Subject: Reception robot for our terminals and halls

Hello,

We run the visitor desks in airports and public halls, and we want a robot that greets people, answers questions and leads them to a gate or room. It should drive itself, talk, and have a face, two arms for gestures and a touch screen on its chest. We will take 600 a year, run them ourselves and repair them with our own technicians.

It works among crowds, so it must be at most 550 mm wide, 500 mm long and 1,350 mm high, and two people must be able to lift it: 45 kg at most. It walks at 1 m/s, turns on the spot, climbs 1:12 ramps and crosses 5 mm sills. From full speed on the level it must stop within 0.5 m. It must see people over at least 180 degrees ahead, notice glass doors and never drive down a stair, on black stone floors too.

The screen should be upright, 15 inches or more, with all of its picture between 450 and 1,000 mm above the floor, for children and wheelchair users. The head should turn 80 degrees each way and nod 10 degrees up and down. The arms carry nothing, but should rise 45 degrees forward. Children will grab them, so they must give way, and no finger may get into the neck. Suitcases hit the base: 100 N there must do no harm.

A charge must last six hours at an average of 75 W. Our docks are already installed: for 24 V batteries, with two sprung pins 68 mm apart and 85 mm above the floor, and an infrared beacon. We need an emergency stop to ISO 13850 that leaves the screen running.

Halls are at 10 to 35 °C, and cleaners use a damp cloth. Fuses, battery plugs and electronics must be reachable with hand tools while the robot stands.

We assume you have the usual workshop and suppliers for such machines: machining, casting, sheet metal, plastics, printing, springs, rubber, electronics and finishing.

Regards,
Visitor Services

---

**1. A tall, light body among people**

I budget 35 kg. A first sum of the pieces gives about 39 kg, still to be weighed, so each check uses whichever is worse. On a 1:12 ramp, 39 × 9.81 / 12 = 32 N pulls the robot back. A stop from 1 m/s takes out 0.5 × 39 × 1² = 20 J. Heavy things go low: the battery and wheels sit on a 5 mm steel base plate 63 mm above the floor.

**2. Keeping the driven wheels on the floor**

Two driven wheels amidships turn the robot on the spot; four would scrub. Six 50 mm casters carry the rest, at the corners, nose and tail.

With the driven wheels fixed, the nose and tail casters would lift them at the foot of a ramp. They touch 166 mm ahead and 193 mm behind, so the gap is 166 × 193 / 359 / 12 = 7.4 mm. Each wheel therefore slides 10 mm up and 10 mm down.

- Two springs of 1.2 N/mm, shortened by 24 mm, give 58 N. With about 32 N of the wheel's own weight, the tyre carries 90 N.
- At the ramp's foot 72 N is left. At a friction of 0.5, two tyres grip with 72 N against the 32 N needed.
- A trailing arm has fewer pieces. On a 100 mm arm, though, 2.4 N m of braking would move 24 N on or off the tyre. Straight 12 mm guide shafts with linear bearings avoid that.

**3. Motors inside the wheels**

A 60 mm geared motor on the axle line would reach 30 mm behind it, and the battery starts 16 mm behind it. I choose 165 mm hub motors of 8 N m rated. The ramp asks 32 × 0.0825 / 2 = 1.3 N m each. A 5 mm sill asks about 80 N of push at the casters, or 3.3 N m each. Their 200 rpm is 1.7 m/s.

**4. Seeing people, glass and stairs**

A laser scanner looks through a 28 mm slot round the front of the base and sees about 210 degrees. Four ultrasonic modules ahead find the glass that light passes through.

Three range sensors above the slot look 22 degrees down and meet the floor at least 415 mm ahead of the nose caster. Braking at 2.4 N m a wheel gives 58 N, or 1.5 m/s², and the robot stands in 0.39 m with 50 ms of delay. Six more sensors look straight down through the base plate. Astern, or without an echo, the robot creeps at 0.15 m/s, with those alone to watch the floor.

**5. A metal frame inside thin covers**

Load-bearing covers would need thick moulded halves 757 mm tall, and moulds of that size for 600 a year. Instead a frame takes the loads: base plate, four posts, a 5 mm aluminium deck, two 2 mm steel side plates and a neck plate. A screen carrier and a rear plate close the box. A 55 N push at the head, about what tips the robot forward, makes 55 × 0.857 = 47 N m at the deck. The side plates' foot screws, 167 mm apart, take 280 N between the two sides.

The covers are 3 mm ABS. The 17.3 inch screen leans back 10 degrees toward a standing reader.

**6. A neck that passes cables and no fingers**

Four cables go up the middle, so the pan servo stands beside the neck and drives a hollow shaft through a 1:1 toothed belt. At 5.5 N m the belt pulls 5.5 / 0.0255 = 216 N. A slip ring would allow endless turning, which nobody asked for; the cables simply twist 90 degrees each way.

The shaft runs in two 6005 bearings with centres 20 mm apart. A 55 N push acts 186 mm above the lower one and loads the upper with about 510 N, against a static rating near 6.5 kN.

The tilt axis lies close to the centre of the chin's curve, so the 2.5 mm gap stays nearly even. A spun bowl about the same axis shuts the opening from inside.

**7. Arms that give way**

Each arm hangs on a friction clutch: 2 faces × 400 N × 10.5 mm × 0.3 = 2.5 N m. At the tip, 186 mm out, that is 13 N. The servo's 6 N m peak never reaches a child.

**8. Stopping without going dark**

A 25.6 V, 20 Ah battery feeds everything. The stop button opens the coil circuit of a contactor that cuts wheel power and servos. The computer and the wheel driver's logic stay on, so the driver still brakes, into a 10 ohm resistor. Looms run down the rear plate and through two lined windows in the deck.

**Making it, at 600 a year**

- Body covers and base band: vacuum formed on one-sided tools, with 2 degrees of draft at the seams; openings routed, other holes drilled in jigs.
- Head, shoulder cap and arms: injection moulded ABS, because they need bosses and screw wells; the visor is smoked polycarbonate.
- Chest panel and hatch: laser cut ABS, bent hot.
- Frame: laser cut sheet, mostly 2 mm with 2 mm inside bends; the steel is zinc plated, the base plate powder coated.
- Wheel carriers and yoke block: milled aluminium. Shafts, hubs and housings: turned.
- Lugs and small blocks: sawn from bar and drilled in jigs.
- Bought: motors, casters, servos, bearings, belt, battery, computer, screens and sensors.

**Building and servicing it**

1. Casters, guide shafts and wheels go on the base plate. The carriers set the shafts' pitch before the shafts are screwed tight.
2. Dock contacts, driver, battery, scanner, posts and deck follow.
3. Then side plates, shoulder drives, neck, front cover, screen and shoulder cap.
4. The head is built at the bench and dropped in; pulley, nut and pan drive follow from below.
5. Rear plate with electronics, rear cover, hatch, bands and arms close it. The front band's blocks go under the base plate only just before the band, because the front cover's side ribs pass where they stand.

Two hatch screws open on the boards, four screws of the rear band on all the battery's plugs, and six of the front band on the laser scanner and, behind it, the wheel driver. With the hatch off and the arms swung forward, four screws free the rear cover, for fuses, computer sockets and the pan servo.

**Check against the brief**

- Size: met, 482 × 450 × 1,200 mm.
- Mass: to be weighed, 35 kg budgeted and about 39 kg estimated; the changes below must share the 6 kg that are left. Grips for the two people who lift it aren't in the model yet; the frame needs them.
- 1 m/s: met where the floor returns an echo, as the motors reach 1.7 m/s. Where black stone returns none, 0.15 m/s is a miss, and stronger range sensors are needed. Turning on the spot: met, by two driven wheels amidships.
- Ramp: met by calculation. Sill: to be tested, as it needs a friction of about 0.45.
- Stop on the level: met by calculation, 0.39 m. Down a 1:12 ramp only (58 − 32) / 39 = 0.67 m/s² is left, so the controller holds the robot to 0.7 m/s on the ramps that its map marks, and it stands in 0.40 m.
- View: met, about 210 degrees. Glass, stairs and black floors: to be tested.
- Screen: met, 17.3 inches, picture from 496 to 872 mm.
- Face and speech: a 7 inch display, two speakers and six microphones are drawn; whether they serve in a noisy hall is to be tested.
- Head: met, 90 degrees each way and 15 up and down. Arms: met, 60 degrees forward. They slip when grabbed, but only between their stops, about 25 degrees back and 65 forward; for a pull against a stop or sideways this is missed, as nothing yields there. Each arm needs a joint that lets go before the robot tips, to be tested.
- Neck: closed through the whole tilt; to be tested with a finger probe.
- 100 N on the base: its blocks reach 7 MPa; the covers are to be tested.
- Six hours: met with a new battery, 25.6 × 20 / 75 = 6.8 h. At 80 % of its capacity, the usual end of life, 5.5 h is a miss, so it needs at least 22 Ah. The 75 W is to be measured.
- Docks: met for the contacts, 68 mm apart and 84.5 mm high. The battery is a 24 V one, and two 38 kHz infrared receivers look astern; the buyer must tell us the docks' charging voltage and the beacon's frequency and code.
- Emergency stop: the screen stays on, as it is fed ahead of the contactor. ISO 13850 is to be tested; the button still lacks a yellow ground, and the performance level with a single contactor must be worked out.
- Heat and damp cleaning: to be tested.
- Service access: met for fuses, computer, boards, the battery's plugs and the laser scanner. All the battery's plugs face astern, as one ahead would lie behind the scanner and the wheel driver. Two of them, 153 mm up, lie behind the rear cover's edge at 147 mm; if no hand gets round it, that cover must come off too. The front band's screws enter from outside, like the rear band's; from below nobody could reach them while the robot stands. With that band off, 144 − 68 = 76 mm of height is open under the slot's floor, and the scanner's last screw lies 223 − 116 = 107 mm in. The wheel driver's last screw lies 223 − 9 = 214 mm in, behind the scanner: the reach to the driver is to be tried, and if it fails, hooks must replace its rear screws.

Weak spots, all still open:

- Steadiness. The corner casters can stand as little as 134 mm out. When the robot leans until the far driven wheel hangs free, 1.9 degrees, its centre, about 350 mm up, has shifted some 11 mm. Then (134 − 11) mm × 343 N = 42 N m tips it sideways, about 40 N at the head. Using the full permitted width would add some 11 N; people in queues would like that room, but the corner casters must take all that a bumper leaves of it. Ballast on the base plate must do the rest, but the 45 kg limit leaves 6 kg for it and all other changes. Even the full width and weight give only (168 − 11) mm × 441 N = 69 N m, about 65 N at the head; whether that withstands a child's pull or a jostle is to be tested. Ballast lengthens the stop: 45 kg takes 0.44 m, more than the 415 mm that the range sensors look ahead, so they must then look further. The wheel springs must carry the ballast, or a sill asks for more grip.
- There is no parking brake. Switched off, it must stand on level floor or at its dock. On a ramp it would roll away, so each hub motor needs a spring-applied brake of about 2.4 N m, well above the ramp's 1.3 N m, with a hand release. The driver's logic must hold it open until the robot stands: on top of the driver's own 2.4 N m it would brake at 3 m/s² and could lift the tail.
- The base has no bumper; a touch shows only in the wheels' current. It needs a contact edge that stops the wheels, round the band but for its sensors, its screws and the middle of the tail, where the dock's pins must reach. From 1 m/s the robot still runs on for 0.39 m, so the edge only backs up the scanner.
- The head has no clutch, so forcing it drives the servos' gears backward. Pan and tilt each need one, set below what the servo's maker allows.

None of these changes is yet in the model that follows. Stance, ballast, brakes, contact edge, arm joints, head clutches, grips, stronger range sensors, a larger battery and the stop button's yellow ground all hold up its release; mass, stopping distance and the push over a sill must then be summed anew.

design.py (build123d, millimetres) builds the pieces and their assembly, and ends with product, the parts list, where each made piece names the folder of its shop programs. Part 1 of 4:

FILE: design.py
"""Reception robot with a chest screen: two hub motors, a pan and tilt head and two swinging arms."""

import functools
import math

from build123d import *


# ---- Skin. Rows: height, half width at the seam, depth of the middle, crown, corner's x, corner's size, fullness of the flank
WALL = 3
GAP = 1  # between fixed shells
SEAM_DRAFT = 2
FRONT = [(147, 241, 219, 14, 174, 32, 112), (240, 241, 202, 14, 169, 30, 114), (280, 237, 193, 12.5, 167, 28, 94), (322, 224, 181.5, 9, 166, 26, 72),
         (364, 210, 171.2, 5.5, 165, 25, 56), (410, 200, 163, 5, 164, 24, 52), (495, 188, 148, 5, 162, 22, 50), (569, 179, 135, 5, 160, 21, 48),
         (642, 156, 122.1, 5, 155, 20, 44), (733, 155.5, 106, 5, 153, 20, 38), (835, 152, 88, 5, 149, 20, 32), (937, 150, 70, 5, 147, 20, 28)]
BACK = [(147, 241, 226, 18, 166, 44, 104), (240, 241, 212, 18, 162, 44, 98), (280, 237, 202, 17, 158, 43, 80), (322, 224, 188, 16, 154, 42, 64),
        (364, 210, 176.5, 15, 149, 41, 58), (410, 200, 170, 14, 145, 40, 54), (495, 188, 158, 14, 142, 38, 50), (569, 179, 147.6, 14, 141, 37, 46),
        (642, 156, 137.3, 14, 141, 36, 42), (733, 155.5, 124.5, 14, 141, 36, 38), (835, 152, 110.2, 14, 141, 36, 32), (937, 150, 95.9, 14, 141, 36, 26)]
FRONT_BAND = [(27, 240, 221, 21, 160, 41, 92), (42, 241, 223, 16, 172, 36, 100), (86, 241, 223, 16, 172, 36, 100), (146, 241, 219, 14, 174, 32, 112)]
BACK_BAND = [(27, 239, 224, 20, 160, 46, 98), (42, 241, 227, 18, 166, 44, 104), (86, 241, 227, 18, 166, 44, 104), (146, 241, 226, 18, 166, 44, 104)]
FRONT_CAP = [(860, 151.5, 83.6, 5, 148.5, 20, 31), (903, 150.4, 76, 5, 147.3, 20, 29), (914, 148, 74, 5, 143, 22, 28), (923, 139, 72, 6, 131, 26, 26),
             (931, 120, 69, 9, 108, 26, 22), (941, 102, 65, 12, 85, 22, 19), (960, 90, 60, 14, 72, 18, 17)]
BACK_CAP = [(860, 151.5, 106.7, 14, 141, 36, 31), (903, 150.4, 100.6, 14, 140, 36, 28), (914, 148, 98, 14, 135, 35, 27), (923, 139, 91, 14, 124, 32, 25),
            (931, 120, 78, 13, 104, 28, 22), (941, 102, 66, 13, 84, 22, 19), (960, 90, 60, 14, 72, 18, 17)]
BODY_SECTIONS, BAND_SECTIONS, CAP_SECTIONS = range(108, 956, 22), range(-6, 190, 7), range(848, 964, 4)
BAND_BOTTOM, BAND_TOP = 30, 146
SHELL_BOTTOM, SHELL_TOP = BAND_TOP + GAP, 904
SHELL_SLANT = [(-18, SHELL_TOP), (-90, 859)]  # (y, z): the grey cap reaches down the front corners
SLOT_TOP, SLOT_END = 174, -70
NOTCH_X, NOTCH_TOP, SLIT_W, SLIT_TOP = (24, 118), 48, 2, 57
SLIT_X = (-NOTCH_X[0], -sum(NOTCH_X) / 2, -NOTCH_X[1])
PANEL_TOP, PANEL_BOTTOM, PANEL_WAIST = 918, 348, 480
PANEL_HALF_TOP, PANEL_HALF_WAIST, PANEL_CORNER = 133, 141, 50
FRONT_LEAN, BACK_LEAN = 10, 8
PANEL_CROWN, HATCH_CROWN = 1800, 400  # the radii to which they are bent
SCREEN_Z, SCREEN_OPENING = 686, (220, 386, 3)
GLASS = (236, 402, 3)  # covers a 227 x 390 module, and reaches 8 behind the chest panel all round
SONAR_D, SONAR_PITCH, PORT_D = 12, 21, 15
BELLY_SONAR_Z, BAND_SONAR_Z, CORNER_SONAR_X = 300, 106, 183
PORT_Z, PORT_X = 74, (62, 137, 184)
REAR_SONAR_X, DOCK_PORT_X = 100, 68  # sensors that look astern
SONAR_CAN, PORT_CAN, SENSOR_SEAT = 10, 12, 5  # the sensors sit in rubber holders, whose collars stand off the curved wall
HATCH_Z, HATCH, HATCH_SCREW = 560, (170, 232), 104
STOP_Z, STOP_HOLE = 822, 22.5  # for a 22 mm panel button
SOCKET_X, SOCKET_Z, SOCKET_HOLE = 100, 270, 19.5  # power button and charge socket lie below the rear plate, where their plugs and leads have room
BUTTON_LENGTH, BUTTON_PLUG, SOCKET_LENGTH = 30, (17, 15), 22
VENT_Z, VENT, VENT_PITCH, GRILLE_D, GRILLE_PITCH = 723, (64, 4), 9, 4, 6
DOCK_WINDOW, DOCK_WINDOW_Z = (102, 37), 84.5
HATCH_REST, HATCH_REST_X, PANEL_REST_ANGLES = (30, 16), 91, (35, 60)  # tabs behind the edges of hatch and chest panel
FLANK_SCREW = (153.7, 22, 760)  # holds the rear shell, behind each arm
LUG, LUG_HOLE, BOND, BLOCK_THREAD = (20, 12, 34), 26, 0.22, 12  # lugs are bonded in the front shell; the rear shell and both bands screw to blocks of their size
RIB_T, RIB_DEPTH, RIB_FOOT_X, RIB_PLAY = 12, 24, 229, 0.5  # the ribs behind the side seams
RIB_STATIONS, RIB_ARM_Z, RIB_ARM = (58, *range(200, 290, 15), *range(290, 681, 30), 730, 780), (407, 697), (118, 24)
CAP_FILLET = WALL / 2  # inside the collar's crest
CAP_HOLE, CAP_SCREWS = 64, [(s * 62, y) for s in (1, -1) for y in (-22, 38)]

# ---- Head, from its centre
HEAD_Z, HEAD_R, HEAD_HALF_HEIGHT, HEAD_SEAM = 1062, 147, 138, 0.7
NECK_GAP, NECK_OPENING, NECK_OPENING_SHIFT = 2.5, (28.5, 78), 14  # two ellipses overlap, so that the edges have draft at the seam; they clear the pan shaft past 18 degrees of tilt
TILT_RISE = 15  # the tilt axis lies in the centre of the chin's curve, so that the gap to the cap stays even
TILT_Z = HEAD_Z + TILT_RISE
MIC_R, MIC_TOP, MIC_PORT, MIC_GASKET = 26, 128.3, 2, (64, 38, 6, 5)  # each microphone has its own port in the crown
VISOR_HALF, VISOR_BOTTOM, VISOR_TOP, VISOR_T, VISOR_LEDGE = 110, -40, 69, 2, 6
TONGUE_HALF_TOP, TONGUE_HALF_TIP, TONGUE_TIP = 45, 34, 47
LENS_X, LENS_Z, LENS_D, LENS_SLOT = 18, 62, 11, (22, 9)
FACE_Y, NAPE_Y, CHEEK_X, FLANGE_X = -86, 100, 50, 61  # the head frame
FACE_BOSSES = [(s * FLANGE_X, z) for s in (1, -1) for z in (74, -62)]
NAPE_BOSSES = [(s * FLANGE_X, z) for s in (1, -1) for z in (28, -28)]
DISPLAY_HOLES = [(s * FLANGE_X, z) for s in (1, -1) for z in (45, -45)]
BRIDGE_Z, BRIDGE_SCREW_Z, BRIDGE_SCREW_Y, CAMERA_SCREW_X, MIC_SCREW_X = 86, 71, (-55, 15), 30, 22
CAMERA_PLUG_SLOT = (20, 11)  # passes a USB-C plug
YOKE_X, YOKE_T, YOKE_W, YOKE_H, YOKE_BORE = 31, 10, 44, 18, 24
BUFFER_R, BUFFER_D, BUFFER_PLAY, TILT_STOP = 34, 10, 0.5, 15.5  # the buffer meets the end of its slot here, and its 1.5 of urethane are used up at 18 degrees
LEG_SCREW_Y, LEG_DOWEL_Y, LEG_THREAD, LEG_SEAT = 7, 17, 12, (27.98, 8)  # seat of a 6001 bearing, N7, or of the servo's register
TRUNNION_SCREW_R = 15

# ---- Arms, from the shoulder axis
SHOULDER_Z, SHOULDER_HOLE = 812, 50
ARM_X, ARM_LENGTH, ARM_TOP_R, ARM_TIP_R, ARM_WALL = 167.5, 152, 46, 34, 2.5
ARM_OUTER, ARM_INNER = (10.5, 21), (5, 10)  # height, and width of the rounded edge
ARM_SCREWS, ARM_HUB_R, ARM_CAP = (75, 145), 18.5, (52, 0.8)
SHOULDER_PIN_R, SHOULDER_PIN_ANGLE, SHOULDER_SLOT = 18.5, 20, 90

# ---- Chassis
PLATE_Z, PLATE_T = 63, 5
PLATE_TOP = PLATE_Z + PLATE_T
EDGE_BREAK = 0.3  # on the cut edges of base plate and slot tray, which a hand reaches; drawn square
PLATE_QUARTER = [(26, 215), (52, 199), (118, 196), (160, 176), (178, 156), (211, 104), (228, 45)]
WHEEL_WELL, PLATE_WINDOWS = [(95, 27), (141, 27), (141, 90), (199, 90)], [((0, 94), (100, 100, 15)), ((0, -92), (64, 56, 15))]
WHEEL_D, WHEEL_W, TRACK, AXLE_D, AXLE_FLAT = 165, 46, 340, 16, 7
AXLE_Z = WHEEL_D / 2
CARRIER_X, CARRIER_W, GUIDE_Y, GUIDE_D, WHEEL_TRAVEL = 113, 28, 42, 12, 10  # each wheel slides straight up and down, so that its torque doesn't load its springs
GUIDE_SEAT, GUIDE_SLOT, GUIDE_SPIGOT = 8, (9.2, 8.2), (7.98, 4)  # each front shaft stands in a reamed seat (H7), each rear one in a slot, where the carrier sets the pitch
GUIDE_FLATS, GUIDE_TOP_HOLE = (10, 10, 112), 6.6  # flats for a spanner: across, length, height; the upper ends are clamped where they stand
WHEEL_CARRIER_Z, CARRIER_FOOT, CARRIER_SADDLE, CARRIER_TOP = 80, (24, 76), 102, 140
BUSHING, BUSHING_SEAT, REBOUND_WASHER, BUMP_SLEEVE_D = (21, 57), 21.03, (26, 2), 19  # LM12LUU
CLAMP_SCREW_Y, CLAMP_T = 14, 8
SPRING_D, SPRING_WIRE, SPRING_FREE = 24, 1.8, 84  # two of 1.2 N/mm a wheel: its tyre carries 90 N, and 66 N at the end of its drop
CASTERS = [*((sx * 146, sy * 136) for sy in (-1, 1) for sx in (1, -1)), (0, -178), (0, 181)]  # at the corners, nose and tail; each swings 3 clear of the band
CASTER_D, CASTER_TRAIL, CASTER_HOLES, CASTER_PLATE_T = 50, 12, 38, 3.5
CLIFF_SENSORS = [(s * x, y, turn) for x, y, turn in ((112, -184, 0), (209, -72, 90), (112, 184, 0)) for s in (1, -1)]  # x, y and turn; they look straight down through the base plate, outside all wheels
CLIFF_CASE, CLIFF_FLANGE, CLIFF_SCREW_X, CLIFF_HOLE = (14, 12, 10), (32, 12, 2), 12, 9
FLOOR_SENSORS = [(60, -84, 21), (0, -84, 0), (-60, -84, -21)]  # x, y and bearing of each lens, on the deck
FLOOR_SENSOR, FLOOR_LENS_Z, FLOOR_DIP, FLOOR_SENSOR_HOLES = (12, 32, 20), 12, 22, (8, 24)  # their beams meet the floor 540 further on
FLOOR_FOOT, FLOOR_FOOT_HOLES = (16, 26), [(19, 6), (19, 20)]
SCANNER_Y, SCANNER_Z, SCANNER_HOLES, SCANNER_FEET = -140, 129, 48, (108, 40)
DRIVER_Y, DRIVER_HOLES = -44, (138, 70)
RESISTOR_AT, RESISTOR_CASE = (104, -112), (30, 58, 15)
BATTERY, BATTERY_Y, STRAP_SCREW_X, PAD_T, PAD_ROOM = (156, 156, 112), 94, 92, 6, 4
DOCK_BLOCK, DOCK_BEVEL, DOCK_Y, DOCK_SCREW = (96, 30, 30), 2, 209, (10, 209)
CONTACT_X, CONTACT_W, CONTACT_LEG, CONTACT_T, CONTACT_HOLES = 34, 22, 24, 1.5, [(s * 5.5, 213) for s in (1, -1)]  # the leg lies on the block, which takes the dock's push
STUD_Y, STUD, STUD_WASHER, SPRING_WASHER = 202, (4, 10), (9, 4.3, 0.8), (9, 4.3, 0.5)  # each lead is clamped on a stud in its contact, with no plastic in the joint
POSTS = [(s * x, y) for x, y in ((88, -45), (152, 103)) for s in (1, -1)]
DECK_Z, DECK_T = 200, 5
DECK_TOP = DECK_Z + DECK_T
DECK_NOSE_X, DECK_NOSE_GAP = (35, 100, 145, 175, 200, 222), 1.2  # its nose backs the front shell
DECK_HALF = [(228, -45), (228, 45), (172, 150), (104, 172), (88, 146)]
BEAM_WINDOW, BEAM_WINDOW_Y = (196, 44, 12), -121
DECK_WINDOWS, DECK_WINDOW = [(s * 48, -18) for s in (1, -1)], (56, 52, 12)
TRAY_SCREWS = [(s * 48, -58) for s in (1, -1)]
CONTACTOR_AT, FUSE_AT, UNIT_SCREW_Y = (45, 70), (-45, 70), 36

# ---- Torso
SHEET = 2
SIDE_X, SIDE_FLANGE = 100, 18
FOOT_SCREWS = [(s * CARRIER_X, y) for s in (1, -1) for y in (-72, 95)]
CHEST = Plane((0, -114.3, SCREEN_Z), x_dir=(1, 0, 0), z_dir=Vector(0, -1, math.tan(math.radians(FRONT_LEAN))))  # touches the chest; y runs up it
SPINE = Plane((0, 148.9, HATCH_Z), x_dir=(-1, 0, 0), z_dir=Vector(0, 1, math.tan(math.radians(BACK_LEAN))))  # touches the back
BEZEL_DEPTH, GLASS_DEPTH, CASE_DEPTH, CARRIER_DEPTH, REAR_DEPTH = 8.5, 10, 13, 27, 43
CARRIER_SCREWS = [(s * 89, y) for s in (1, -1) for y in (-215, 70)]
PANEL_BOSSES, PANEL_BOSS = [(s * 60, y) for s in (1, -1) for y in (214, -250)], (12, 22.85, 2)  # diameter, length, mitre
VESA = 100
BEZEL_T, BEZEL_CROWN, SCREEN_TAPE_T = 6, PANEL_CROWN - WALL - 0.15, 2  # the panel's screws press the tape by a quarter
LOOM_CLAMP_AT, LOOM_CLAMP_LIFT = (-14, 572), 6.5  # on the right side plate
REAR_SCREWS = [(s * 113, y) for s in (1, -1) for y in (-230, -10, 210)]
COMPUTER_Y, FAN_Y, FAN_HOLES, SPEAKER_X, SPEAKER_HOLES = -175, 165, 71.5, 70, 42
SPEAKER_DUCT = (53, 45, 31, 10)  # outside, inside, length as fitted, slant of the shell
BOARD, BOARD_CORNER, BOARD_T, BOARD_HOLES, BOARD_Y, BOARD_LIFT = (140, 86), 3, 1.6, (130, 76), 50, 6
POWER_PLUGS = {"battery": (-60, 17), "contactor": (-60, -17), "computer": (45, 29), "screen": (45, 10), "control": (61, 15),
               "pan": (42, -9), "tilt": (59, -9), "left arm": (42, -22), "right arm": (59, -22)}
CONTROL_PLUGS = {"power": (61, -17), "computer link": (-61, 2), "drive": (-61, 18), "coil": (52, -36), "fan": (41, -36), "stop": (25, -36), "cliff": (4, -36),
                 "infrared": (-12, -36), "belly": (-24, -36), "band": (-36, -36), "rear": (-51, -36)}
COMPUTER_PORTS = {"supply": (76, 24), "link": (-76, 24), "screen": (-20, 24), "scanner": (-40, 24), "display": (0, 24), "camera": (20, 24), "microphones": (40, 24),
                  "speaker 1": (58, 34), "speaker 2": (-58, 34), "antenna 1": (-58, 16), "antenna 2": (58, 16)}  # in its lower side: across, and depth under the rear plate
SERVO_HOLES, SERVO_PILOT, SERVO_SHAFT, SERVO_CASE = 26, 28, 8, (36, 58, 40)
KEY_W, KEY_TOP, KEYWAY_TOP = 3, 5.2, 5.4  # DIN 6885 key 3 x 3 x 12

# ---- Neck
NECK_Z, NECK_T = 865, 5
NECK_TOP = NECK_Z + NECK_T
NECK_HALF = [(96, -50), (134, -44), (134, 44), (96, 56), (40, 86)]
NECK_SCREWS = [(s * 89, y) for s in (1, -1) for y in (-30, 35)]
HOUSING_SCREW_R, PAN_PIN_R, PAN_PIN_ANGLE, PAN_PIN_Z = 33, 22.5, 110, 916.5
PULLEY_R, PULLEY_TEETH, PULLEY_Z, PULLEY_W, BELT_W, BELT_CENTRES = 24.9, 32, 842, 17, 15, 60  # HTD 5M, a belt of 280
MOUNT_X, MOUNT_Y, MOUNT_T, MOUNT_SLOT, MOUNT_NOTCH = (-64, 46), (40, 86), 3, 4, (-42, 20, 39.5)
MOUNT_SCREWS = [(x, BELT_CENTRES + y) for x in (-54, 36) for y in (-8, 8)]
COLLAR_Z, COLLAR_T, COLLAR_R, COLLAR_RIM, COLLAR_HOLE = 937, 1.5, 148.5, 96, 24.2  # a bowl about the tilt axis, which shuts the neck's opening from inside

# ---- Turned pieces: (diameter, where it ends) outside and inside, from z = 0
CHAMFER = 0.5
DECK_POST = [(16, DECK_Z - PLATE_TOP)]
SHELL_POST = [(16, 38), (9, 48)]
PAN_HOUSING, PAN_HOUSING_BORE = [(76, 6), (56, 42)], [(47, 32), (40, 33.5), (33, 42)]  # seat of two 6005 bearings, H7
SPACER, SPACER_BORE = [(46.8, 8)], [(41, 8)]
INNER_SPACER, INNER_SPACER_BORE = [(30, 1.5), (40, 6.5), (30, 8)], [(25.3, 8)]  # its rim centres it in the outer one
PAN_SHAFT, PAN_SHAFT_BORE, PAN_RELIEF = [(23.97, 5), (46, 11), (30, 40), (24.98, 111)], [(19, 111)], (22.7, 93, 4)  # slides into its bearings by hand (25 g7), and ends in M25 x 1.5 for a GUK 25 nut; USB plugs pass its bore
PAN_SHAFT_TOP = COLLAR_Z + PAN_SHAFT[0][1]
TILT_HUB, TILT_HUB_BORE = [(38, 3), (20, 18.5)], [(8.02, 18.5)]
IDLER_PIN = [(38, 3), (16, 14), (12, 23)]
SHOULDER_HOUSING, SHOULDER_HOUSING_BORE = [(46, 32.5)], [(28.02, 30.3), (24, 32.5)]  # seat of the servo's register and two 6001 bearings, which slide in by hand
SHOULDER_SHAFT = [(12, 8), (16, 20), (12, 42.5), (8, 56)]  # ends in M8
CLUTCH_FLATS, CLUTCH_FLATS_FROM, PRESSURE_WASHER, CLUTCH_SPACER, DISC_SPRING = 10, 30.5, (28, 3), (17, 12.1, 3), (20, 8.2, 0.8)
SHOULDER_RELIEF, SHOULDER_SOCKET, SHOULDER_KEY_SLOT, SHOULDER_HEXAGON = (6.3, 42.5, 2), (8.1, 15), 15, (4, 5)
ARM_HUB, ARM_HUB_BORE = [(44, 23.5)], [(12.05, 5), (30, 23.5)]
DECK_POST_THREAD, SHELL_POST_THREAD, ARM_HUB_THREAD, CONTACT_PILOT = 14, 11, 11, 15
PAN_PIN_D, PAN_PIN_DEPTH, DOWEL_D, DOWEL_DEPTH, DOWEL_PRESS, DOWEL_SLIP = 6, 6.5, 4, 7.5, 0.02, 0.03
SHAFT_X, HUB_X, TILT_SET_X, PAN_SET_Z, PAN_SEAT, PAN_SEAT_W = 104, 139, 45, 854, 0.6, 8
CLEAR = {3: 3.4, 4: 4.5, 5: 5.5, 6: 6.6}
PITCH = {3: 0.5, 4: 0.7, 5: 0.8, 6: 1, 8: 1.25}
CLINCH_HOLE, STANDOFF_HOLE, PILOT = {3: 4.2, 4: 5.4}, 4.2, 2.7  # PILOT: of a 3.5 tapping screw in plastic
SIDES = (1, -1)  # the robot's left and right
UP, DOWN, AHEAD, ASTERN = (0, 0, 1), (0, 0, -1), (0, -1, 0), (0, 1, 0)
BOTTOM, TOP = (Align.CENTER, Align.CENTER, Align.MIN), (Align.CENTER, Align.CENTER, Align.MAX)


# ---- Features
def facing(at, out, x=None):
    """The place at a point whose z points along out."""
    return Plane(at, x_dir=x, z_dir=out).location


def on(plane, points, z=0):
    return [plane.location * Pos(x, y, z) for x, y in points]


def square(width, height=None, at=(0, 0)):
    return [(at[0] + sx * width / 2, at[1] + sy * (height or width) / 2) for sx in SIDES for sy in SIDES]


def polar(radius, *angles):
    return [(radius * math.cos(math.radians(a)), radius * math.sin(math.radians(a))) for a in angles]


def both_sides(half):
    return [*half, *((-x, y) for x, y in reversed(half))]


def circles(points, diameter):
    """Holes in the open sketch."""
    with Locations(*points):
        Circle(diameter / 2, mode=Mode.SUBTRACT)


def holes(places, diameter, depth):
    """Holes in the open part, down from each place."""
    with Locations(*places):
        Cylinder(diameter / 2, depth, align=TOP, mode=Mode.SUBTRACT)


def tapped(places, size, depth):
    """Blind threads, with the core hole three pitches deeper."""
    holes(places, size, depth)
    holes(places, size - PITCH[size], depth + 3 * PITCH[size])


def reamed(places, diameter, depth):
    """Tight blind holes for dowels, drilled a little deeper than the reamer goes."""
    holes(places, diameter - DOWEL_PRESS, depth)
    holes(places, diameter - 0.2, depth + 0.5)


def posts(places, root, length, draft=0.5, mode=Mode.ADD):
    """Moulded bosses or cored holes: root across at each place, widening downward by their draft."""
    with Locations(*places):
        Cone(root / 2 + length * math.tan(math.radians(draft)), root / 2, length, align=TOP, mode=mode)


def flange(plane, a, b, way, outline, t=SHEET, corner=0):
    """Folds a flange up (way 1) or down (-1) from the edge a to b of a sheet that lies on plane, left of that edge; inside radius t.
    outline: its length, or its corners from the middle of its root. Gives the flange's plane."""
    start, end, up = plane.from_local_coords(a), plane.from_local_coords(b), plane.z_dir
    along, half = (end - start).normalized(), (end - start).length / 2
    hinge = Axis((start + end) / 2 + up * (2 * t if way > 0 else -t), along * -way)
    root = Face(Wire.make_polygon([start, end, end + up * t, start + up * t]))
    add(Solid.revolve(root, 90, hinge))
    out = along.cross(up)
    folded = Plane(hinge.position + out * (2 * t if way > 0 else t), x_dir=-along, z_dir=out * -way)
    with BuildSketch(folded) as leaf:
        Polygon((-half, 0), (half, 0), *(outline if isinstance(outline, list) else [(half, outline), (-half, outline)]), align=None)
        if corner:
            fillet(leaf.vertices().group_by(Axis.Y)[-1], corner)
    extrude(leaf.sketch, t, dir=folded.z_dir)
    return folded


def stepped(steps, way=1):
    """The profile (r, z) of a turned outside (way 1) or bore (-1), its edges chamfered."""
    points, start = [], 0
    for k, (d, end) in enumerate(steps):
        r, free = d / 2, lambda other: not 0 <= other < len(steps) or (steps[other][0] - d) * way < 0
        points += [(r - way * CHAMFER, start), (r, start + CHAMFER)] if free(k - 1) else [(r, start)]
        points += [(r, end - CHAMFER), (r - way * CHAMFER, end)] if free(k + 1) else [(r, end)]
        start = end
    return points


def turned(outside, bore=None, grooves=()):
    """The half section of a turned piece; a groove is (diameter, start, width)."""
    with BuildSketch(Plane.XZ) as section:
        Polygon(*stepped(outside), *reversed(stepped(bore, -1) if bore else [(0, 0), (0, outside[-1][1])]), align=None)
        for diameter, start, width in grooves:
            with Locations((diameter / 2, start)):
                Rectangle(3, width, align=Align.MIN, mode=Mode.SUBTRACT)
    return section.sketch


# ---- The skin
def row_at(rows, z):
    """The sizes at height z: straight from row to row, and blended round each row."""
    blend = min(b[0] - a[0] for a, b in zip(rows, rows[1:])) / 4
    slopes = [[(v - u) / (b[0] - a[0]) for u, v in zip(a, b)] for a, b in zip(rows, rows[1:])]
    sizes = [v + s * (z - rows[0][0]) for v, s in zip(rows[0], slopes[0])]
    for row, below, above in zip(rows[1:], slopes, slopes[1:]):
        past = blend * math.log1p(math.exp((z - row[0]) / blend))
        sizes = [v + (q - p) * past for v, p, q in zip(sizes, below, above)]
    return sizes


def skin_point(rows, side, u, z):
    """A point of the front (side -1) or back (1). u runs from the middle (0) over the corner (1 to 2) to the seam (3)."""
    _, half, depth, crown, corner_x, corner, full = row_at(rows, z)
    nose, seam = Vector(0, depth + crown), Vector(half, 0)
    tip = Vector(corner_x, nose.Y - 2 * crown * corner_x / (corner_x - corner))
    flank = Vector(half - full * math.tan(math.radians(SEAM_DRAFT)), full)
    a, b = tip + (nose - tip) * (corner / corner_x), tip + (flank - tip).normalized() * corner
    k = min(int(abs(u)), 2)
    p, q, r = [(Vector(-a.X, a.Y), nose, a), (a, tip, b), (b, flank, seam)][k]
    t = abs(u) - k if k else (abs(u) + 1) / 2
    at = p * (1 - t) ** 2 + q * 2 * t * (1 - t) + r * t * t
    return Vector(math.copysign(at.X, u), side * at.Y, z)


def skin_normal(rows, side, u, z):
    across = skin_point(rows, side, min(u + 0.01, 3), z) - skin_point(rows, side, max(u - 0.01, -3), z)
    up = skin_point(rows, side, u, z + 2) - skin_point(rows, side, u, z - 2)
    return across.cross(up).normalized() * -side


def skin_at(rows, side, x, z, depth=0):
    """The plane that touches the skin at x and z, or lies depth under it; its z points out."""
    low, high = -3, 3
    for _ in range(30):
        u = (low + high) / 2
        low, high = (u, high) if skin_point(rows, side, u, z).X < x else (low, u)
    out = skin_normal(rows, side, u, z)
    return Plane(skin_point(rows, side, u, z) - out * depth, x_dir=Vector(0, 0, 1).cross(out), z_dir=out)


def skin_line(rows, side, z, depth):
    """The five curves of one half of the section at height z, depth under the skin."""
    def at(u):
        point, out = skin_point(rows, side, u, z), skin_normal(rows, side, u, z)
        if abs(u) == 3:
            slope = (row_at(rows, z + 2)[1] - row_at(rows, z - 2)[1]) / 4
            return Vector(point.X - math.copysign(depth * math.hypot(1, slope), u), 0)
        return Vector(point.X, point.Y) - Vector(out.X, out.Y) * (depth / (1 - out.Z ** 2))
    return [Edge.make_bezier(at(a), at((a + b) / 2) * 2 - (at(a) + at(b)) / 2, at(b)) for a, b in ((-3, -2), (-2, -1), (-1, 1), (1, 2), (2, 3))]


def half_body(rows, side, depth=0, past=10):
    """The front or back of the body or band as a solid, depth under the skin; it runs past the seam and past both ends."""
    heights = BODY_SECTIONS if rows[-1][0] > BAND_TOP else BAND_SECTIONS
    sections = []
    for z in heights:
        curves = skin_line(rows, side, z, depth)
        seam = (curves[-1] @ 1).X
        foot = seam + past * math.tan(math.radians(2 * SEAM_DRAFT))
        skirt = Wire.make_polygon([(seam, 0), (foot, -side * past), (-foot, -side * past), (-seam, 0)], close=False)
        sections.append(Pos(0, 0, z) * Face(Wire(curves + skirt.edges())))
    with BuildPart() as body:
        loft(sections)
    return body.part


def half_shell(rows, side, bottom, top):
    """A formed half, trimmed at its top, bottom and seam."""
    with BuildPart() as shell:
        add(half_body(rows, side))
        with Locations((0, side * (150 + GAP / 2), (top + bottom) / 2)):
            Box(600, 300, top - bottom, mode=Mode.INTERSECT)
        add(half_body(rows, side, WALL, 20), mode=Mode.SUBTRACT)
    return shell.part


def band_skin(side):
    return half_shell(FRONT_BAND if side < 0 else BACK_BAND, side, BAND_BOTTOM, BAND_TOP)


def panel_outline(grow=0, height=lambda z: z):
    """The chest panel seen from the front: x across, y up. height gives y for a height over the floor."""
    top, bottom = height(PANEL_TOP), height(PANEL_BOTTOM)
    with BuildSketch() as outline:
        Polygon((PANEL_HALF_TOP, top), (-PANEL_HALF_TOP, top), (-PANEL_HALF_WAIST - 2, bottom), (PANEL_HALF_WAIST + 2, bottom), align=None)
        fillet(outline.vertices().group_by(Axis.Y)[-1], PANEL_CORNER)
        fillet(outline.vertices().group_by(Axis.Y)[0], PANEL_WAIST - PANEL_BOTTOM - 8)
        if grow:
            offset(amount=grow)
    return outline.sketch


def cut_from(side, sketch):
    """Cuts a sketch (x across, y up) through the front or back wall."""
    extrude(Plane.XZ.offset(-side * 40) * sketch, amount=-side * 220, mode=Mode.SUBTRACT)


def bore_skin(plane, diameter):
    with Locations(plane):
        Cylinder(diameter / 2, 16, mode=Mode.SUBTRACT)


def bore_shoulders():
    with Locations((0, 0, SHOULDER_Z)):
        Cylinder(SHOULDER_HOLE / 2, 400, rotation=(0, 90, 0), mode=Mode.SUBTRACT)


def over_seam(lift=0):
    """All that lies over the seam between the shells and the shoulder cap."""
    (knee_y, knee_z), (low_y, low_z) = SHELL_SLANT
    with BuildPart() as over:
        with BuildSketch(Plane.YZ):
            Polygon((low_y, low_z + lift), (knee_y, knee_z + lift), (150, knee_z + lift), (150, 1000), (-150, 1000), (-150, low_z + lift), align=None)
        extrude(amount=200, both=True)
    return over.part


def sonar_pair(middle):
    """The planes of a ranging module's transmitter and receiver."""
    return [Plane(middle.from_local_coords((s * SONAR_PITCH / 2, 0)), x_dir=middle.x_dir, z_dir=middle.z_dir) for s in (-1, 1)]


BELLY_SONARS = [skin_at(FRONT, -1, 0, BELLY_SONAR_Z)]
BAND_SONARS = [skin_at(FRONT_BAND, -1, x, BAND_SONAR_Z) for x in (-CORNER_SONAR_X, 0, CORNER_SONAR_X)]
REAR_SONARS = [skin_at(BACK_BAND, 1, s * REAR_SONAR_X, BAND_SONAR_Z) for s in SIDES]
BELLY_CANS, BAND_CANS, REAR_CANS = ([can for middle in sonars for can in sonar_pair(middle)] for sonars in (BELLY_SONARS, BAND_SONARS, REAR_SONARS))
DOCK_PORTS = [skin_at(BACK_BAND, 1, s * DOCK_PORT_X, DOCK_WINDOW_Z) for s in SIDES]
PORTS = [skin_at(FRONT_BAND, -1, s * x, PORT_Z) for x in PORT_X for s in (-1, 1)]


def scanner_slot():
    with BuildPart() as slot:
        with Locations((0, SLOT_END, SLOT_TOP)):
            Box(600, 200, 40, align=(Align.CENTER, Align.MAX, Align.MAX))
    return slot.part


def make_front_shell():
    with BuildPart() as shell:
        add(half_shell(FRONT, -1, SHELL_BOTTOM, SHELL_TOP + 2))
        add([over_seam(), scanner_slot()], mode=Mode.SUBTRACT)
        cut_from(-1, panel_outline(GAP))
        bore_shoulders()
        for plane in BELLY_CANS:
            bore_skin(plane, SONAR_D)
    return shell.part


def crowned(sketch, radius):
    """A sheet that is bent round y and touches z = 0 from below; its edges stand square to it."""
    with BuildPart() as drum:
        with Locations((0, 0, -radius)):
            Cylinder(radius, 800, rotation=(90, 0, 0))
        extrude(sketch, 40, both=True, mode=Mode.INTERSECT)
    return Solid.thicken(drum.faces().sort_by(SortBy.AREA)[-2:].sort_by(Axis.Z)[-1], -WALL)


def panel_blank():
    with BuildSketch() as blank:
        add(panel_outline(-0.2, lambda z: (z - SCREEN_Z + 0.6) / math.cos(math.radians(FRONT_LEAN))))
        RectangleRounded(*SCREEN_OPENING, mode=Mode.SUBTRACT)
    return blank.sketch


def make_chest_panel():
    with BuildPart() as panel:
        add(crowned(panel_blank(), PANEL_CROWN))
    return panel.part


def screen_border():
    with BuildSketch() as border:
        RectangleRounded(*GLASS)
        RectangleRounded(*SCREEN_OPENING, mode=Mode.SUBTRACT)
    return border.sketch


def make_screen_bezel():
    """Bonded all round behind the chest panel: crowned toward it, and flat toward the glass."""
    with BuildPart() as bezel:
        extrude(screen_border(), BEZEL_T, dir=UP)
        with Locations((0, 0, BEZEL_DEPTH - PANEL_CROWN)):
            Cylinder(BEZEL_CROWN, 2 * GLASS[1], rotation=(90, 0, 0), mode=Mode.INTERSECT)
    return bezel.part


def make_screen_tape():
    """One closed frame of closed-cell foam, sticky on both sides, between bezel and glass."""
    with BuildPart() as tape:
        extrude(screen_border(), SCREEN_TAPE_T, dir=UP)
    return tape.part


def hatch_opening():
    with BuildSketch() as outline:
        with Locations((0, HATCH_Z - 0.8)):
            RectangleRounded(HATCH[0] + 2 * GAP, HATCH[1] * math.cos(math.radians(BACK_LEAN)) + 3 * GAP, 20 + GAP)
    return outline.sketch


VENTS = [(0, VENT_Z + k * VENT_PITCH) for k in range(-3, 4)]
GRILLE = [(s * SPEAKER_X + x, VENT_Z + z) for s in SIDES for x, z in [(0, 0), *(at for k in (1, 2, 3) for at in polar(k * GRILLE_PITCH, *range(0, 360, 60 // k)))]]
STOP_PLACE = skin_at(BACK, 1, 0, STOP_Z)
BUTTON_PLACE, SOCKET_PLACE = (skin_at(BACK, 1, s * SOCKET_X, SOCKET_Z) for s in SIDES)
HATCH_SCREWS = [(0, s * HATCH_SCREW) for s in SIDES]
FLANK_SCREWS = [facing((s * FLANK_SCREW[0], *FLANK_SCREW[1:]), (s, 0, 0)) for s in SIDES]


def make_rear_shell():
    with BuildPart() as shell:
        add(half_shell(BACK, 1, SHELL_BOTTOM, SHELL_TOP))
        cut_from(1, hatch_opening())
        with BuildSketch(mode=Mode.PRIVATE) as openings:
            with Locations(*VENTS):
                SlotOverall(*VENT)
            with Locations(*GRILLE):
                Circle(GRILLE_D / 2)
        cut_from(1, openings.sketch)
        bore_shoulders()
        holes(FLANK_SCREWS + cover_screws(DECK_BLOCKS), CLEAR[4], 2 * WALL)
        bore_skin(STOP_PLACE, STOP_HOLE)
        for plane in (BUTTON_PLACE, SOCKET_PLACE):
            bore_skin(plane, SOCKET_HOLE)
    return shell.part


def hatch_blank(width=HATCH[0]):
    with BuildSketch() as blank:
        RectangleRounded(width, HATCH[1], 20)
        circles(HATCH_SCREWS, CLEAR[4])
    return blank.sketch


def make_hatch():
    with BuildPart() as hatch:
        add(crowned(hatch_blank(), HATCH_CROWN))
    return hatch.part


def make_hatch_rest():
    with BuildPart() as rest:
        with BuildSketch():
            RectangleRounded(*HATCH_REST, 3)
        extrude(amount=WALL)
    return rest.part


def band_notches():
    """The open notch on the robot's left, and the three slits of the closed one on its right."""
    with BuildSketch() as notches:
        with Locations((sum(NOTCH_X) / 2, NOTCH_TOP - 20)):
            RectangleRounded(NOTCH_X[1] - NOTCH_X[0], 40, 3)
        with Locations(*[(x, SLIT_TOP - 20) for x in SLIT_X]):
            SlotOverall(40, SLIT_W, rotation=90)
    return notches.sketch


def make_front_band():
    with BuildPart() as band:
        add(band_skin(-1))
        cut_from(-1, band_notches())
        for plane in BAND_CANS:
            bore_skin(plane, SONAR_D)
        for place in cover_screws(FRONT_BLOCKS):
            bore_skin(place, CLEAR[4])
        for plane in PORTS:
            bore_skin(plane, PORT_D)
    return band.part


def dock_window():
    with BuildSketch() as window:
        with Locations((0, DOCK_WINDOW_Z)):
            RectangleRounded(*DOCK_WINDOW, 3)
    return window.sketch


def make_rear_band():
    with BuildPart() as band:
        add(band_skin(1))
        cut_from(1, dock_window())
        holes(cover_screws(BAND_BLOCKS), CLEAR[4], 2 * WALL)
        for plane in REAR_CANS:
            bore_skin(plane, SONAR_D)
        for plane in DOCK_PORTS:
            bore_skin(plane, PORT_D)
    return band.part


def lug_at(rows, side, x, z):
    """A lug that stands level on the inside of a shell: its z points inward."""
    plane = skin_at(rows, side, x, z, WALL + BOND)
    return facing((plane.origin.X, plane.origin.Y, z), (-plane.z_dir.X, -plane.z_dir.Y, 0), plane.x_dir * -1)


FRONT_BLOCKS = [lug_at(FRONT_BAND, -1, s * x, PLATE_Z - LUG[1] / 2) for s in SIDES for x in (80, 212, 238)]
BAND_BLOCKS = [lug_at(BACK_BAND, 1, s * x, PLATE_Z - LUG[1] / 2) for s in SIDES for x in (80, 238)]
DECK_LUGS, DECK_BLOCKS = ([lug_at(rows, side, s * 238, DECK_Z - LUG[1] / 2) for s in SIDES] for rows, side in ((FRONT, -1), (BACK, 1)))
RIB_BLOCKS = [facing((s * (SIDE_X + SHEET), (RIB_T + LUG[1]) / 2, z), (s, 0, 0), (0, 0, s)) for s in SIDES for z in RIB_ARM_Z]
NECK_LUGS = [lug_at(FRONT, -1, s * 150.2, NECK_TOP + LUG[1] / 2) for s in SIDES]


def lug_holes(lugs):
    return [tuple((lug * Pos(0, 0, LUG_HOLE)).position)[:2] for lug in lugs]


def cover_screws(blocks):
    """The places on the skin of the screws that go into these blocks."""
    return [block * Pos(0, 0, -WALL - BOND) * Rot(180, 0, 0) for block in blocks]


def make_shell_lug():
    with BuildPart() as lug:
        Box(*LUG, align=BOTTOM)
        holes([facing((0, LUG[1] / 2, LUG_HOLE), ASTERN)], CLEAR[4], LUG[1])
    return lug.part


def make_cover_block():
    with BuildPart() as block:
        add(make_shell_lug())
        tapped([facing((0, 0, 0), DOWN)], 4, BLOCK_THREAD)
    return block.part


def seam_at(z, depth):
    """The point (x, z) that lies depth under the side seam."""
    slope = (row_at(FRONT, z + 2)[1] - row_at(FRONT, z - 2)[1]) / 4
    return row_at(FRONT, z)[1] - depth * math.hypot(1, slope), z


RIB_HOLES = [(SIDE_X + SHEET + LUG_HOLE, z) for z in RIB_ARM_Z]


def make_seam_rib():
    """Bonded in the front shell; the rear shell and the ends of both bands lie on it. x runs out from the robot's middle, y up."""
    (low, high), (reach, width), top = RIB_ARM_Z, RIB_ARM, RIB_STATIONS[-1]
    inside = lambda *heights: [seam_at(z, WALL + RIB_DEPTH) for z in heights]
    with BuildPart() as rib:
        with BuildSketch():
            with BuildLine():
                for start, end in zip(RIB_STATIONS, RIB_STATIONS[1:]):
                    a, b, c = (seam_at(z, WALL + RIB_PLAY) for z in (start, (start + end) / 2, end))
                    ThreePointArc(a, b, c) if abs(a[0] + c[0] - 2 * b[0]) > 0.1 else Line(a, c)
                Polyline(seam_at(top, WALL + RIB_PLAY), *inside(top), (reach, high + width / 2), (reach, high - width / 2), *inside(640, 570, low + width / 2),
                         (reach, low + width / 2), (reach, low - width / 2), *inside(low - width / 2, 290), (RIB_FOOT_X, DECK_TOP + 10), (RIB_FOOT_X, RIB_STATIONS[0]),
                         seam_at(RIB_STATIONS[0], WALL + RIB_PLAY))
            make_face()
            circles(RIB_HOLES, PILOT)
        extrude(amount=RIB_T / 2, both=True)
    return rib.part


def make_panel_boss():
    diameter, length, mitre = PANEL_BOSS
    with BuildPart() as boss:
        Cylinder(diameter / 2, length + 1, align=BOTTOM)
        split(bisect_by=Plane.XY.offset(length).rotated((0, mitre, 0)), keep=Keep.BOTTOM)  # follows the panel's crown
        holes([Pos(0, 0, length + 1)], PILOT, length + 1)
    return boss.part


# ---- Shoulder cap
def ball(depth=0, arc=360):
    """The head's ball, depth under its skin; an arc of 180 gives the back half, -180 the front."""
    with BuildPart() as solid:
        with BuildSketch(Plane.XZ):
            Ellipse(HEAD_R - depth, HEAD_HALF_HEIGHT - depth)
            split(bisect_by=Plane.YZ)
        revolve(axis=Axis.Z if arc > 0 else -Axis.Z, revolution_arc=abs(arc))
    return solid.part


def cap_body(depth=0):
    with BuildPart() as body:
        loft([Pos(0, 0, z) * Face(Wire(skin_line(FRONT_CAP, -1, z, depth) + skin_line(BACK_CAP, 1, z, depth))) for z in CAP_SECTIONS])
    return body.part


@functools.cache
def cap_outside():
    """The cap as if it were solid, with the socket in which the head turns."""
    with BuildPart() as cap:
        add(cap_body())
        add(Pos(0, 0, HEAD_Z) * ball(-NECK_GAP), mode=Mode.SUBTRACT)
        add(over_seam(GAP), mode=Mode.INTERSECT)
    return cap.part


def cap_pins():
    """The wells in which the cap's screws sit."""
    with BuildPart() as pins:
        posts([facing((x, y, NECK_TOP + WALL), DOWN) for x, y in CAP_SCREWS], 9, 80, 1)
    return pins.part


def cap_hollow():
    """The room under the cap, with the notch for the chest panel and the hole for the neck."""
    with BuildPart() as room:
        add(cap_body(WALL))
        add(Pos(0, 0, HEAD_Z) * ball(-NECK_GAP - WALL), mode=Mode.SUBTRACT)
        fillet(room.faces().filter_by(GeomType.REVOLUTION).edges().filter_by(GeomType.BSPLINE), CAP_FILLET)
        extrude(Plane.XZ.offset(58) * panel_outline(GAP), amount=40)
        posts([Pos(0, 0, HEAD_Z - HEAD_HALF_HEIGHT + 4)], CAP_HOLE, 20, 3)
    return room.part


def cap_bosses():
    with BuildPart() as bosses:
        posts([facing((x, y, NECK_TOP), DOWN) for x, y in CAP_SCREWS], 13, 72, 1)
        add(Pos(0, 0, HEAD_Z) * ball(-NECK_GAP - WALL / 2), mode=Mode.SUBTRACT)
        holes(on(Plane.XY, CAP_SCREWS, NECK_TOP + WALL), CLEAR[4], WALL)
    return bosses.part


def make_shoulder_cap():
    with BuildPart() as cap:
        add(cap_outside())
        add(cap_hollow(), mode=Mode.SUBTRACT)
        add(cap_bosses())
        add(cap_pins(), mode=Mode.SUBTRACT)
    return cap.part


# ---- Head shells, about the head's centre
def visor_outline(grow=0):
    height = VISOR_TOP - VISOR_BOTTOM
    with BuildSketch() as outline:
        with Locations((0, (VISOR_TOP + VISOR_BOTTOM) / 2)):
            SlotOverall(2 * VISOR_HALF, height)
        Polygon((-TONGUE_HALF_TIP, TONGUE_TIP), (TONGUE_HALF_TIP, TONGUE_TIP), (TONGUE_HALF_TOP, VISOR_TOP), (-TONGUE_HALF_TOP, VISOR_TOP), align=None, mode=Mode.SUBTRACT)
        fillet([v for v in outline.vertices() if abs(v.X) < TONGUE_HALF_TOP + 1 and v.Y > 0], 7)
        if grow:
            offset(amount=grow)
    return outline.sketch


def through_face(sketch):
    """A sketch (x across, y up) drawn through the front of the head."""
    return extrude(Plane.XZ.offset(50) * sketch, amount=110, mode=Mode.PRIVATE)


def lens_outline(play=0):
    with BuildSketch() as lenses:
        with Locations((-LENS_X, LENS_Z)):
            Circle(LENS_D / 2 - play)
        with Locations((LENS_X, LENS_Z)):
            SlotOverall(LENS_SLOT[0] - 2 * play, LENS_SLOT[1] - 2 * play)
    return lenses.sketch


def rim_ring(outer, inner, height):
    """The lap between the head's halves, from the seam backward; outer and inner are depths under the skin."""
    with BuildPart() as ring:
        with BuildSketch(Plane.XZ):
            Ellipse(HEAD_R - outer, HEAD_HALF_HEIGHT - outer)
            Ellipse(HEAD_R - inner, HEAD_HALF_HEIGHT - inner, mode=Mode.SUBTRACT)
        extrude(amount=-height)
    return ring.part


def neck_opening():
    with BuildPart() as opening:
        with BuildSketch(Plane.XY.offset(-100)):
            with Locations((0, NECK_OPENING_SHIFT)):
                Ellipse(*NECK_OPENING)
            with Locations((0, -NECK_OPENING_SHIFT)):
                Ellipse(*NECK_OPENING, mode=Mode.INTERSECT)
        extrude(amount=-50)
    return opening.part


@functools.cache
def face_outside():
    """The front half as if it were solid, with the visor's recess."""
    with BuildPart() as recess:
        add(through_face(visor_outline(0.5)))
        add(ball(VISOR_T + 0.1, -180), mode=Mode.SUBTRACT)
    with BuildPart() as face:
        add(ball(0, -180))
        add(recess.part, mode=Mode.SUBTRACT)
    return face.part


def head_front_moulding():
    bosses = [facing((x, FACE_Y, z), ASTERN) for x, z in FACE_BOSSES]
    with BuildPart() as ledge:
        add(through_face(visor_outline(2.5)))
        add(ball(2 * VISOR_T + 0.1, -180), mode=Mode.SUBTRACT)
    with BuildPart() as room:
        add(ball(WALL, -180))
        add(ledge.part, mode=Mode.SUBTRACT)
        posts(bosses, 7.6, 45, mode=Mode.SUBTRACT)
    with BuildPart() as shell:
        add(face_outside())
        add(room.part, mode=Mode.SUBTRACT)
        add(rim_ring(1.7, 2.9, 2.8))
        add([through_face(visor_outline(-VISOR_LEDGE)), through_face(lens_outline()), neck_opening()], mode=Mode.SUBTRACT)
        for boss, (x, z) in zip(bosses, FACE_BOSSES):  # cored for brass inserts
            holes([boss], 4, 4.5)
            posts([boss], 3.8, HEAD_R * math.sqrt(1 - (x / HEAD_R) ** 2 - (z / HEAD_HALF_HEIGHT) ** 2) + FACE_Y - 5, -0.6, Mode.SUBTRACT)
    return shell.part


FRONT_MICS, REAR_MICS = polar(MIC_R, 210, 270, 330), polar(MIC_R, 30, 90, 150)


def make_head_front():
    with BuildPart() as shell:
        add(head_front_moulding())
        holes(on(Plane.XY, FRONT_MICS, HEAD_HALF_HEIGHT), MIC_PORT, 3 * WALL)
    return shell.part


def make_microphone_gasket():
    outside, inside, thickness, port = MIC_GASKET
    with BuildPart() as gasket:
        with BuildSketch():
            Circle(outside / 2)
            Circle(inside / 2, mode=Mode.SUBTRACT)
            circles(FRONT_MICS + REAR_MICS, port)
        extrude(amount=thickness)
    return gasket.part


def make_visor():
    with BuildPart() as visor:
        add(ball(0, -180))
        add(ball(VISOR_T, -180), mode=Mode.SUBTRACT)
        add(through_face(visor_outline()), mode=Mode.INTERSECT)
    return visor.part


@functools.cache
def nape_outside():
    """The back half as if it were solid, with the wells of its screws."""
    with BuildPart() as nape:
        add(ball(0, 180))
        posts([facing((x, NAPE_Y - HEAD_SEAM + 2.5, z), AHEAD) for x, z in NAPE_BOSSES], 7, 50, mode=Mode.SUBTRACT)
    return nape.part


def nape_hollow():
    """The room in the back half, with its rebate, neck opening and screw holes."""
    bosses = [facing((x, NAPE_Y - HEAD_SEAM, z), AHEAD) for x, z in NAPE_BOSSES]
    with BuildPart() as room:
        add(ball(WALL, 180))
        posts(bosses, 11, 50, mode=Mode.SUBTRACT)
        with Locations(*bosses):
            Cylinder(CLEAR[3] / 2, 6)
        add([rim_ring(1.5, 5, 2.8), neck_opening()])
    return room.part


def make_head_rear():
    with BuildPart() as shell:
        add(nape_outside())
        add(nape_hollow(), mode=Mode.SUBTRACT)
        holes(on(Plane.XY.shift_origin((0, -HEAD_SEAM, 0)), REAR_MICS, HEAD_HALF_HEIGHT), MIC_PORT, 3 * WALL)
    return shell.part


# ---- Arms: the parting face is z = 0, and the arm hangs along -y
def paddle(height, edge, depth=0):
    """One half of an arm as a solid, depth under its skin."""
    with BuildPart() as half:
        for angle in (6, 22, 38, 54, 70, 84):
            turn, first, last = math.radians(angle), math.radians(6), math.radians(84)
            inset = depth + (edge - depth) * (math.cos(first) - math.cos(turn))
            lean = math.degrees(math.asin((ARM_TOP_R - ARM_TIP_R) / ARM_LENGTH))
            top, tip = polar(ARM_TOP_R - inset, -lean, 90, 180 + lean), [(x, y - ARM_LENGTH) for x, y in polar(ARM_TIP_R - inset, 180 + lean, 270, -lean)]
            with BuildSketch(Plane.XY.offset((height - depth) * (math.sin(turn) - math.sin(first)) / (math.sin(last) - math.sin(first)))):
                with BuildLine():
                    ThreePointArc(*top)
                    Line(top[2], tip[0])
                    ThreePointArc(*tip)
                    Line(tip[2], top[0])
                make_face()
        loft()
    return half.part


ARM_HUB_HOLES = polar(ARM_HUB_R, 90, 210, 330)
ARM_HOLES = [(0, -y) for y in ARM_SCREWS]


def arm_outer_outside():
    with BuildPart() as half:
        add(paddle(*ARM_OUTER))
        holes([Pos(0, 0, ARM_OUTER[0])], ARM_CAP[0] + 0.4, ARM_CAP[1])
        posts([facing((x, y, 2), DOWN) for x, y in ARM_HUB_HOLES], 6.2, 10, 1, Mode.SUBTRACT)
    return half.part


def make_arm_outer():
    with BuildPart() as room:
        add(paddle(*ARM_OUTER, ARM_WALL))
        posts([facing((x, y, 0), DOWN) for x, y in ARM_HUB_HOLES], 9.4, 10, 1, Mode.SUBTRACT)
        posts([facing((x, y, 0), DOWN) for x, y in ARM_HOLES], 6, 10, 1, Mode.SUBTRACT)
    with BuildPart() as half:
        add(arm_outer_outside())
        add(room.part, mode=Mode.SUBTRACT)
        holes(on(Plane.XY, ARM_HUB_HOLES, 2), CLEAR[3], 2)
        holes(on(Plane.XY, ARM_HOLES, 8.5), 2.3, 8.5)
    return half.part

def arm_inner_outside():
    with BuildPart() as half:
        add(paddle(*ARM_INNER))
        posts([facing((x, y, 2), DOWN) for x, y in ARM_HOLES], 6.4, 4, 1, Mode.SUBTRACT)
        posts([facing((x, y, 0), DOWN) for x, y in ARM_HUB_HOLES], CLEAR[3], 6, 1, Mode.SUBTRACT)
    return half.part


def make_arm_inner():
    with BuildPart() as room:
        add(paddle(*ARM_INNER, ARM_WALL))
        posts([facing((x, y, 0), DOWN) for x, y in ARM_HUB_HOLES], 7, 4, 1, Mode.SUBTRACT)
        posts([facing((x, y, 0), DOWN) for x, y in ARM_HOLES], 10, 4, 1, Mode.SUBTRACT)
    with BuildPart() as half:
        add(arm_inner_outside())
        add(room.part, mode=Mode.SUBTRACT)
        holes(on(Plane.XY, ARM_HOLES, 2), 3.2, 2)
    return half.part


def make_arm_cap():
    with BuildPart() as cap:
        Cylinder(ARM_CAP[0] / 2, ARM_CAP[1], align=BOTTOM)
    return cap.part


# ---- Chassis
CASTER_SCREWS = [hole for at in CASTERS for hole in square(CASTER_HOLES, at=at)]
STRAP_SCREWS = [(s * STRAP_SCREW_X, BATTERY_Y) for s in SIDES]
DOCK_SCREWS = [(s * DOCK_SCREW[0], DOCK_SCREW[1]) for s in SIDES]
GUIDES = [(s * CARRIER_X, y * GUIDE_Y) for s in SIDES for y in (-1, 1)]
SPRING_FITTED = DECK_Z - CARRIER_TOP
FLOOR_MOUNTS = [Pos(x, y, DECK_TOP) * Rot(0, 0, bearing) for x, y, bearing in FLOOR_SENSORS]
FLOOR_LENS = Pos(0, 0, FLOOR_LENS_Z) * Rot(FLOOR_DIP, 0, 0)
FLOOR_FOOT_SCREWS = [tuple((mount * Pos(x, y)).position)[:2] for mount in FLOOR_MOUNTS for x, y in FLOOR_FOOT_HOLES]
SCANNER_FOOT_SCREWS, DRIVER_SCREWS = square(*SCANNER_FEET, at=(0, SCANNER_Y)), square(*DRIVER_HOLES, at=(0, DRIVER_Y))
UNIT_SCREWS, RESISTOR_SCREWS = ([(x, y + s * UNIT_SCREW_Y) for x, y in units for s in SIDES] for units in ((CONTACTOR_AT, FUSE_AT), (RESISTOR_AT,)))
CLIFF_MOUNTS = [Pos(x, y, PLATE_TOP) * Rot(0, 0, turn) for x, y, turn in CLIFF_SENSORS]
CLIFF_SCREWS = [tuple((mount * Pos(s * CLIFF_SCREW_X, 0)).position)[:2] for mount in CLIFF_MOUNTS for s in SIDES]


def make_base_plate():
    well = [*WHEEL_WELL, *((x, -y) for x, y in reversed(WHEEL_WELL))]
    with BuildPart() as plate:
        with BuildSketch(Plane.XY.offset(PLATE_Z)) as flat:
            Polygon(*both_sides([*((x, -y) for x, y in PLATE_QUARTER), *reversed(PLATE_QUARTER)]), align=None)
            for s in SIDES:
                Polygon(*[(s * x, -s * y) for x, y in well], align=None, mode=Mode.SUBTRACT)
            fillet(flat.vertices(), 3)
            for at, window in PLATE_WINDOWS:
                with Locations(at):
                    RectangleRounded(*window, mode=Mode.SUBTRACT)
            circles(POSTS, CLEAR[6])
            circles(GUIDES[::2], GUIDE_SEAT)
            with Locations(*GUIDES[1::2]):
                SlotOverall(*GUIDE_SLOT, rotation=90, mode=Mode.SUBTRACT)
            circles([(x, y) for x, y, _ in CLIFF_SENSORS], CLIFF_HOLE)
            circles([*CASTER_SCREWS, *STRAP_SCREWS], 5)
            circles([*SCANNER_FOOT_SCREWS, *DRIVER_SCREWS, *RESISTOR_SCREWS, *DOCK_SCREWS, *lug_holes(FRONT_BLOCKS + BAND_BLOCKS)], 4)
            circles(CLIFF_SCREWS, 3)
        extrude(amount=PLATE_T)
    return plate.part


def wheel_carrier_profile():
    """x runs back from the wheel's axle, y up from the floor."""
    (foot, sole), outer, inner = CARRIER_FOOT, GUIDE_Y + CARRIER_W / 2, GUIDE_Y - CARRIER_W / 2
    half = [(foot - 4, sole), (foot + 4, WHEEL_CARRIER_Z), (outer, WHEEL_CARRIER_Z), (outer, CARRIER_TOP), (inner, CARRIER_TOP), (inner, CARRIER_SADDLE)]
    with BuildSketch() as profile:
        Polygon(*both_sides(half), align=None)
        fillet([v for v in profile.vertices() if v.Y in (CARRIER_SADDLE, WHEEL_CARRIER_Z) and abs(v.X) < outer], 8)
        with Locations((0, AXLE_Z - 10)):
            SlotCenterToCenter(20, AXLE_D + 0.05, rotation=90, mode=Mode.SUBTRACT)
    return profile.sketch


def make_wheel_carrier():
    """Lies flat, z across the robot."""
    seats = [facing((s * GUIDE_Y, WHEEL_CARRIER_Z, 0), AHEAD) for s in SIDES]
    with BuildPart() as carrier:
        extrude(wheel_carrier_profile(), CARRIER_W / 2, both=True)
        holes(seats, BUSHING_SEAT, BUSHING[1])
        holes(seats, GUIDE_D + 1, CARRIER_TOP - WHEEL_CARRIER_Z)
        holes([facing((s * CLAMP_SCREW_Y, CARRIER_SADDLE, 0), ASTERN) for s in SIDES], 6, CARRIER_SADDLE - CARRIER_FOOT[1])
        with Locations(*seats):  # lead-ins
            Cone(BUSHING_SEAT / 2, BUSHING_SEAT / 2 + CHAMFER, CHAMFER, align=TOP, mode=Mode.SUBTRACT)
    return carrier.part


def make_axle_clamp():
    with BuildPart() as clamp:
        with BuildSketch():
            RectangleRounded(CARRIER_W, 46, 4)
            circles([(0, s * CLAMP_SCREW_Y) for s in SIDES], CLEAR[6])
        extrude(amount=CLAMP_T)
    return clamp.part


def make_wheel_spring():
    """The room that its coils take, as fitted."""
    with BuildPart() as spring:
        with BuildSketch():
            Circle(SPRING_D / 2)
            Circle(SPRING_D / 2 - SPRING_WIRE, mode=Mode.SUBTRACT)
        extrude(amount=SPRING_FITTED)
    return spring.part


def make_deck_post():
    with BuildPart() as post:
        revolve(turned(DECK_POST))
        tapped([Pos(0, 0, DECK_POST[0][1]), facing((0, 0, 0), DOWN)], 6, DECK_POST_THREAD)
    return post.part


def hat(top, half, width, feet):
    """Folds two legs with feet down to the base plate from a sheet that lies on top."""
    for s in SIDES:
        drop = top.origin.Z - PLATE_TOP - 3 * SHEET
        leg = flange(top, (s * half, -s * width / 2), (s * half, s * width / 2), -1, drop)
        flange(leg, (width / 2, drop), (-width / 2, drop), 1, feet, corner=4)


def make_scanner_bracket():
    top = Plane((0, SCANNER_Y, SCANNER_Z - SHEET))
    with BuildPart() as bracket:
        with BuildSketch(top):
            Rectangle(76, 64)
            circles(square(SCANNER_HOLES), CLEAR[3])
        extrude(amount=SHEET)
        hat(top, 38, 64, 18)
        holes(on(Plane.XY, SCANNER_FOOT_SCREWS, PLATE_TOP + SHEET), CLEAR[4], SHEET)
    return bracket.part


def make_floor_bracket():
    """The sensor lies along y over the origin, and looks toward -y."""
    (width, length), root = FLOOR_FOOT, FLOOR_SENSOR[0] / 2 + 2 * SHEET
    with BuildPart() as bracket:
        with BuildSketch():
            with Locations((root, 0)):
                Rectangle(width, length, align=Align.MIN)
            circles(FLOOR_FOOT_HOLES, CLEAR[3])
        extrude(amount=SHEET)
        flange(Plane.XY, (root, length), (root, 0), 1, [(length / 2 + 3, 8), (length / 2 + 3, 23), (-length / 2, 23)], corner=3)
        holes([FLOOR_LENS * facing((root - SHEET, y, 0), (1, 0, 0)) for y in FLOOR_SENSOR_HOLES], CLEAR[3], SHEET)
    return bracket.part
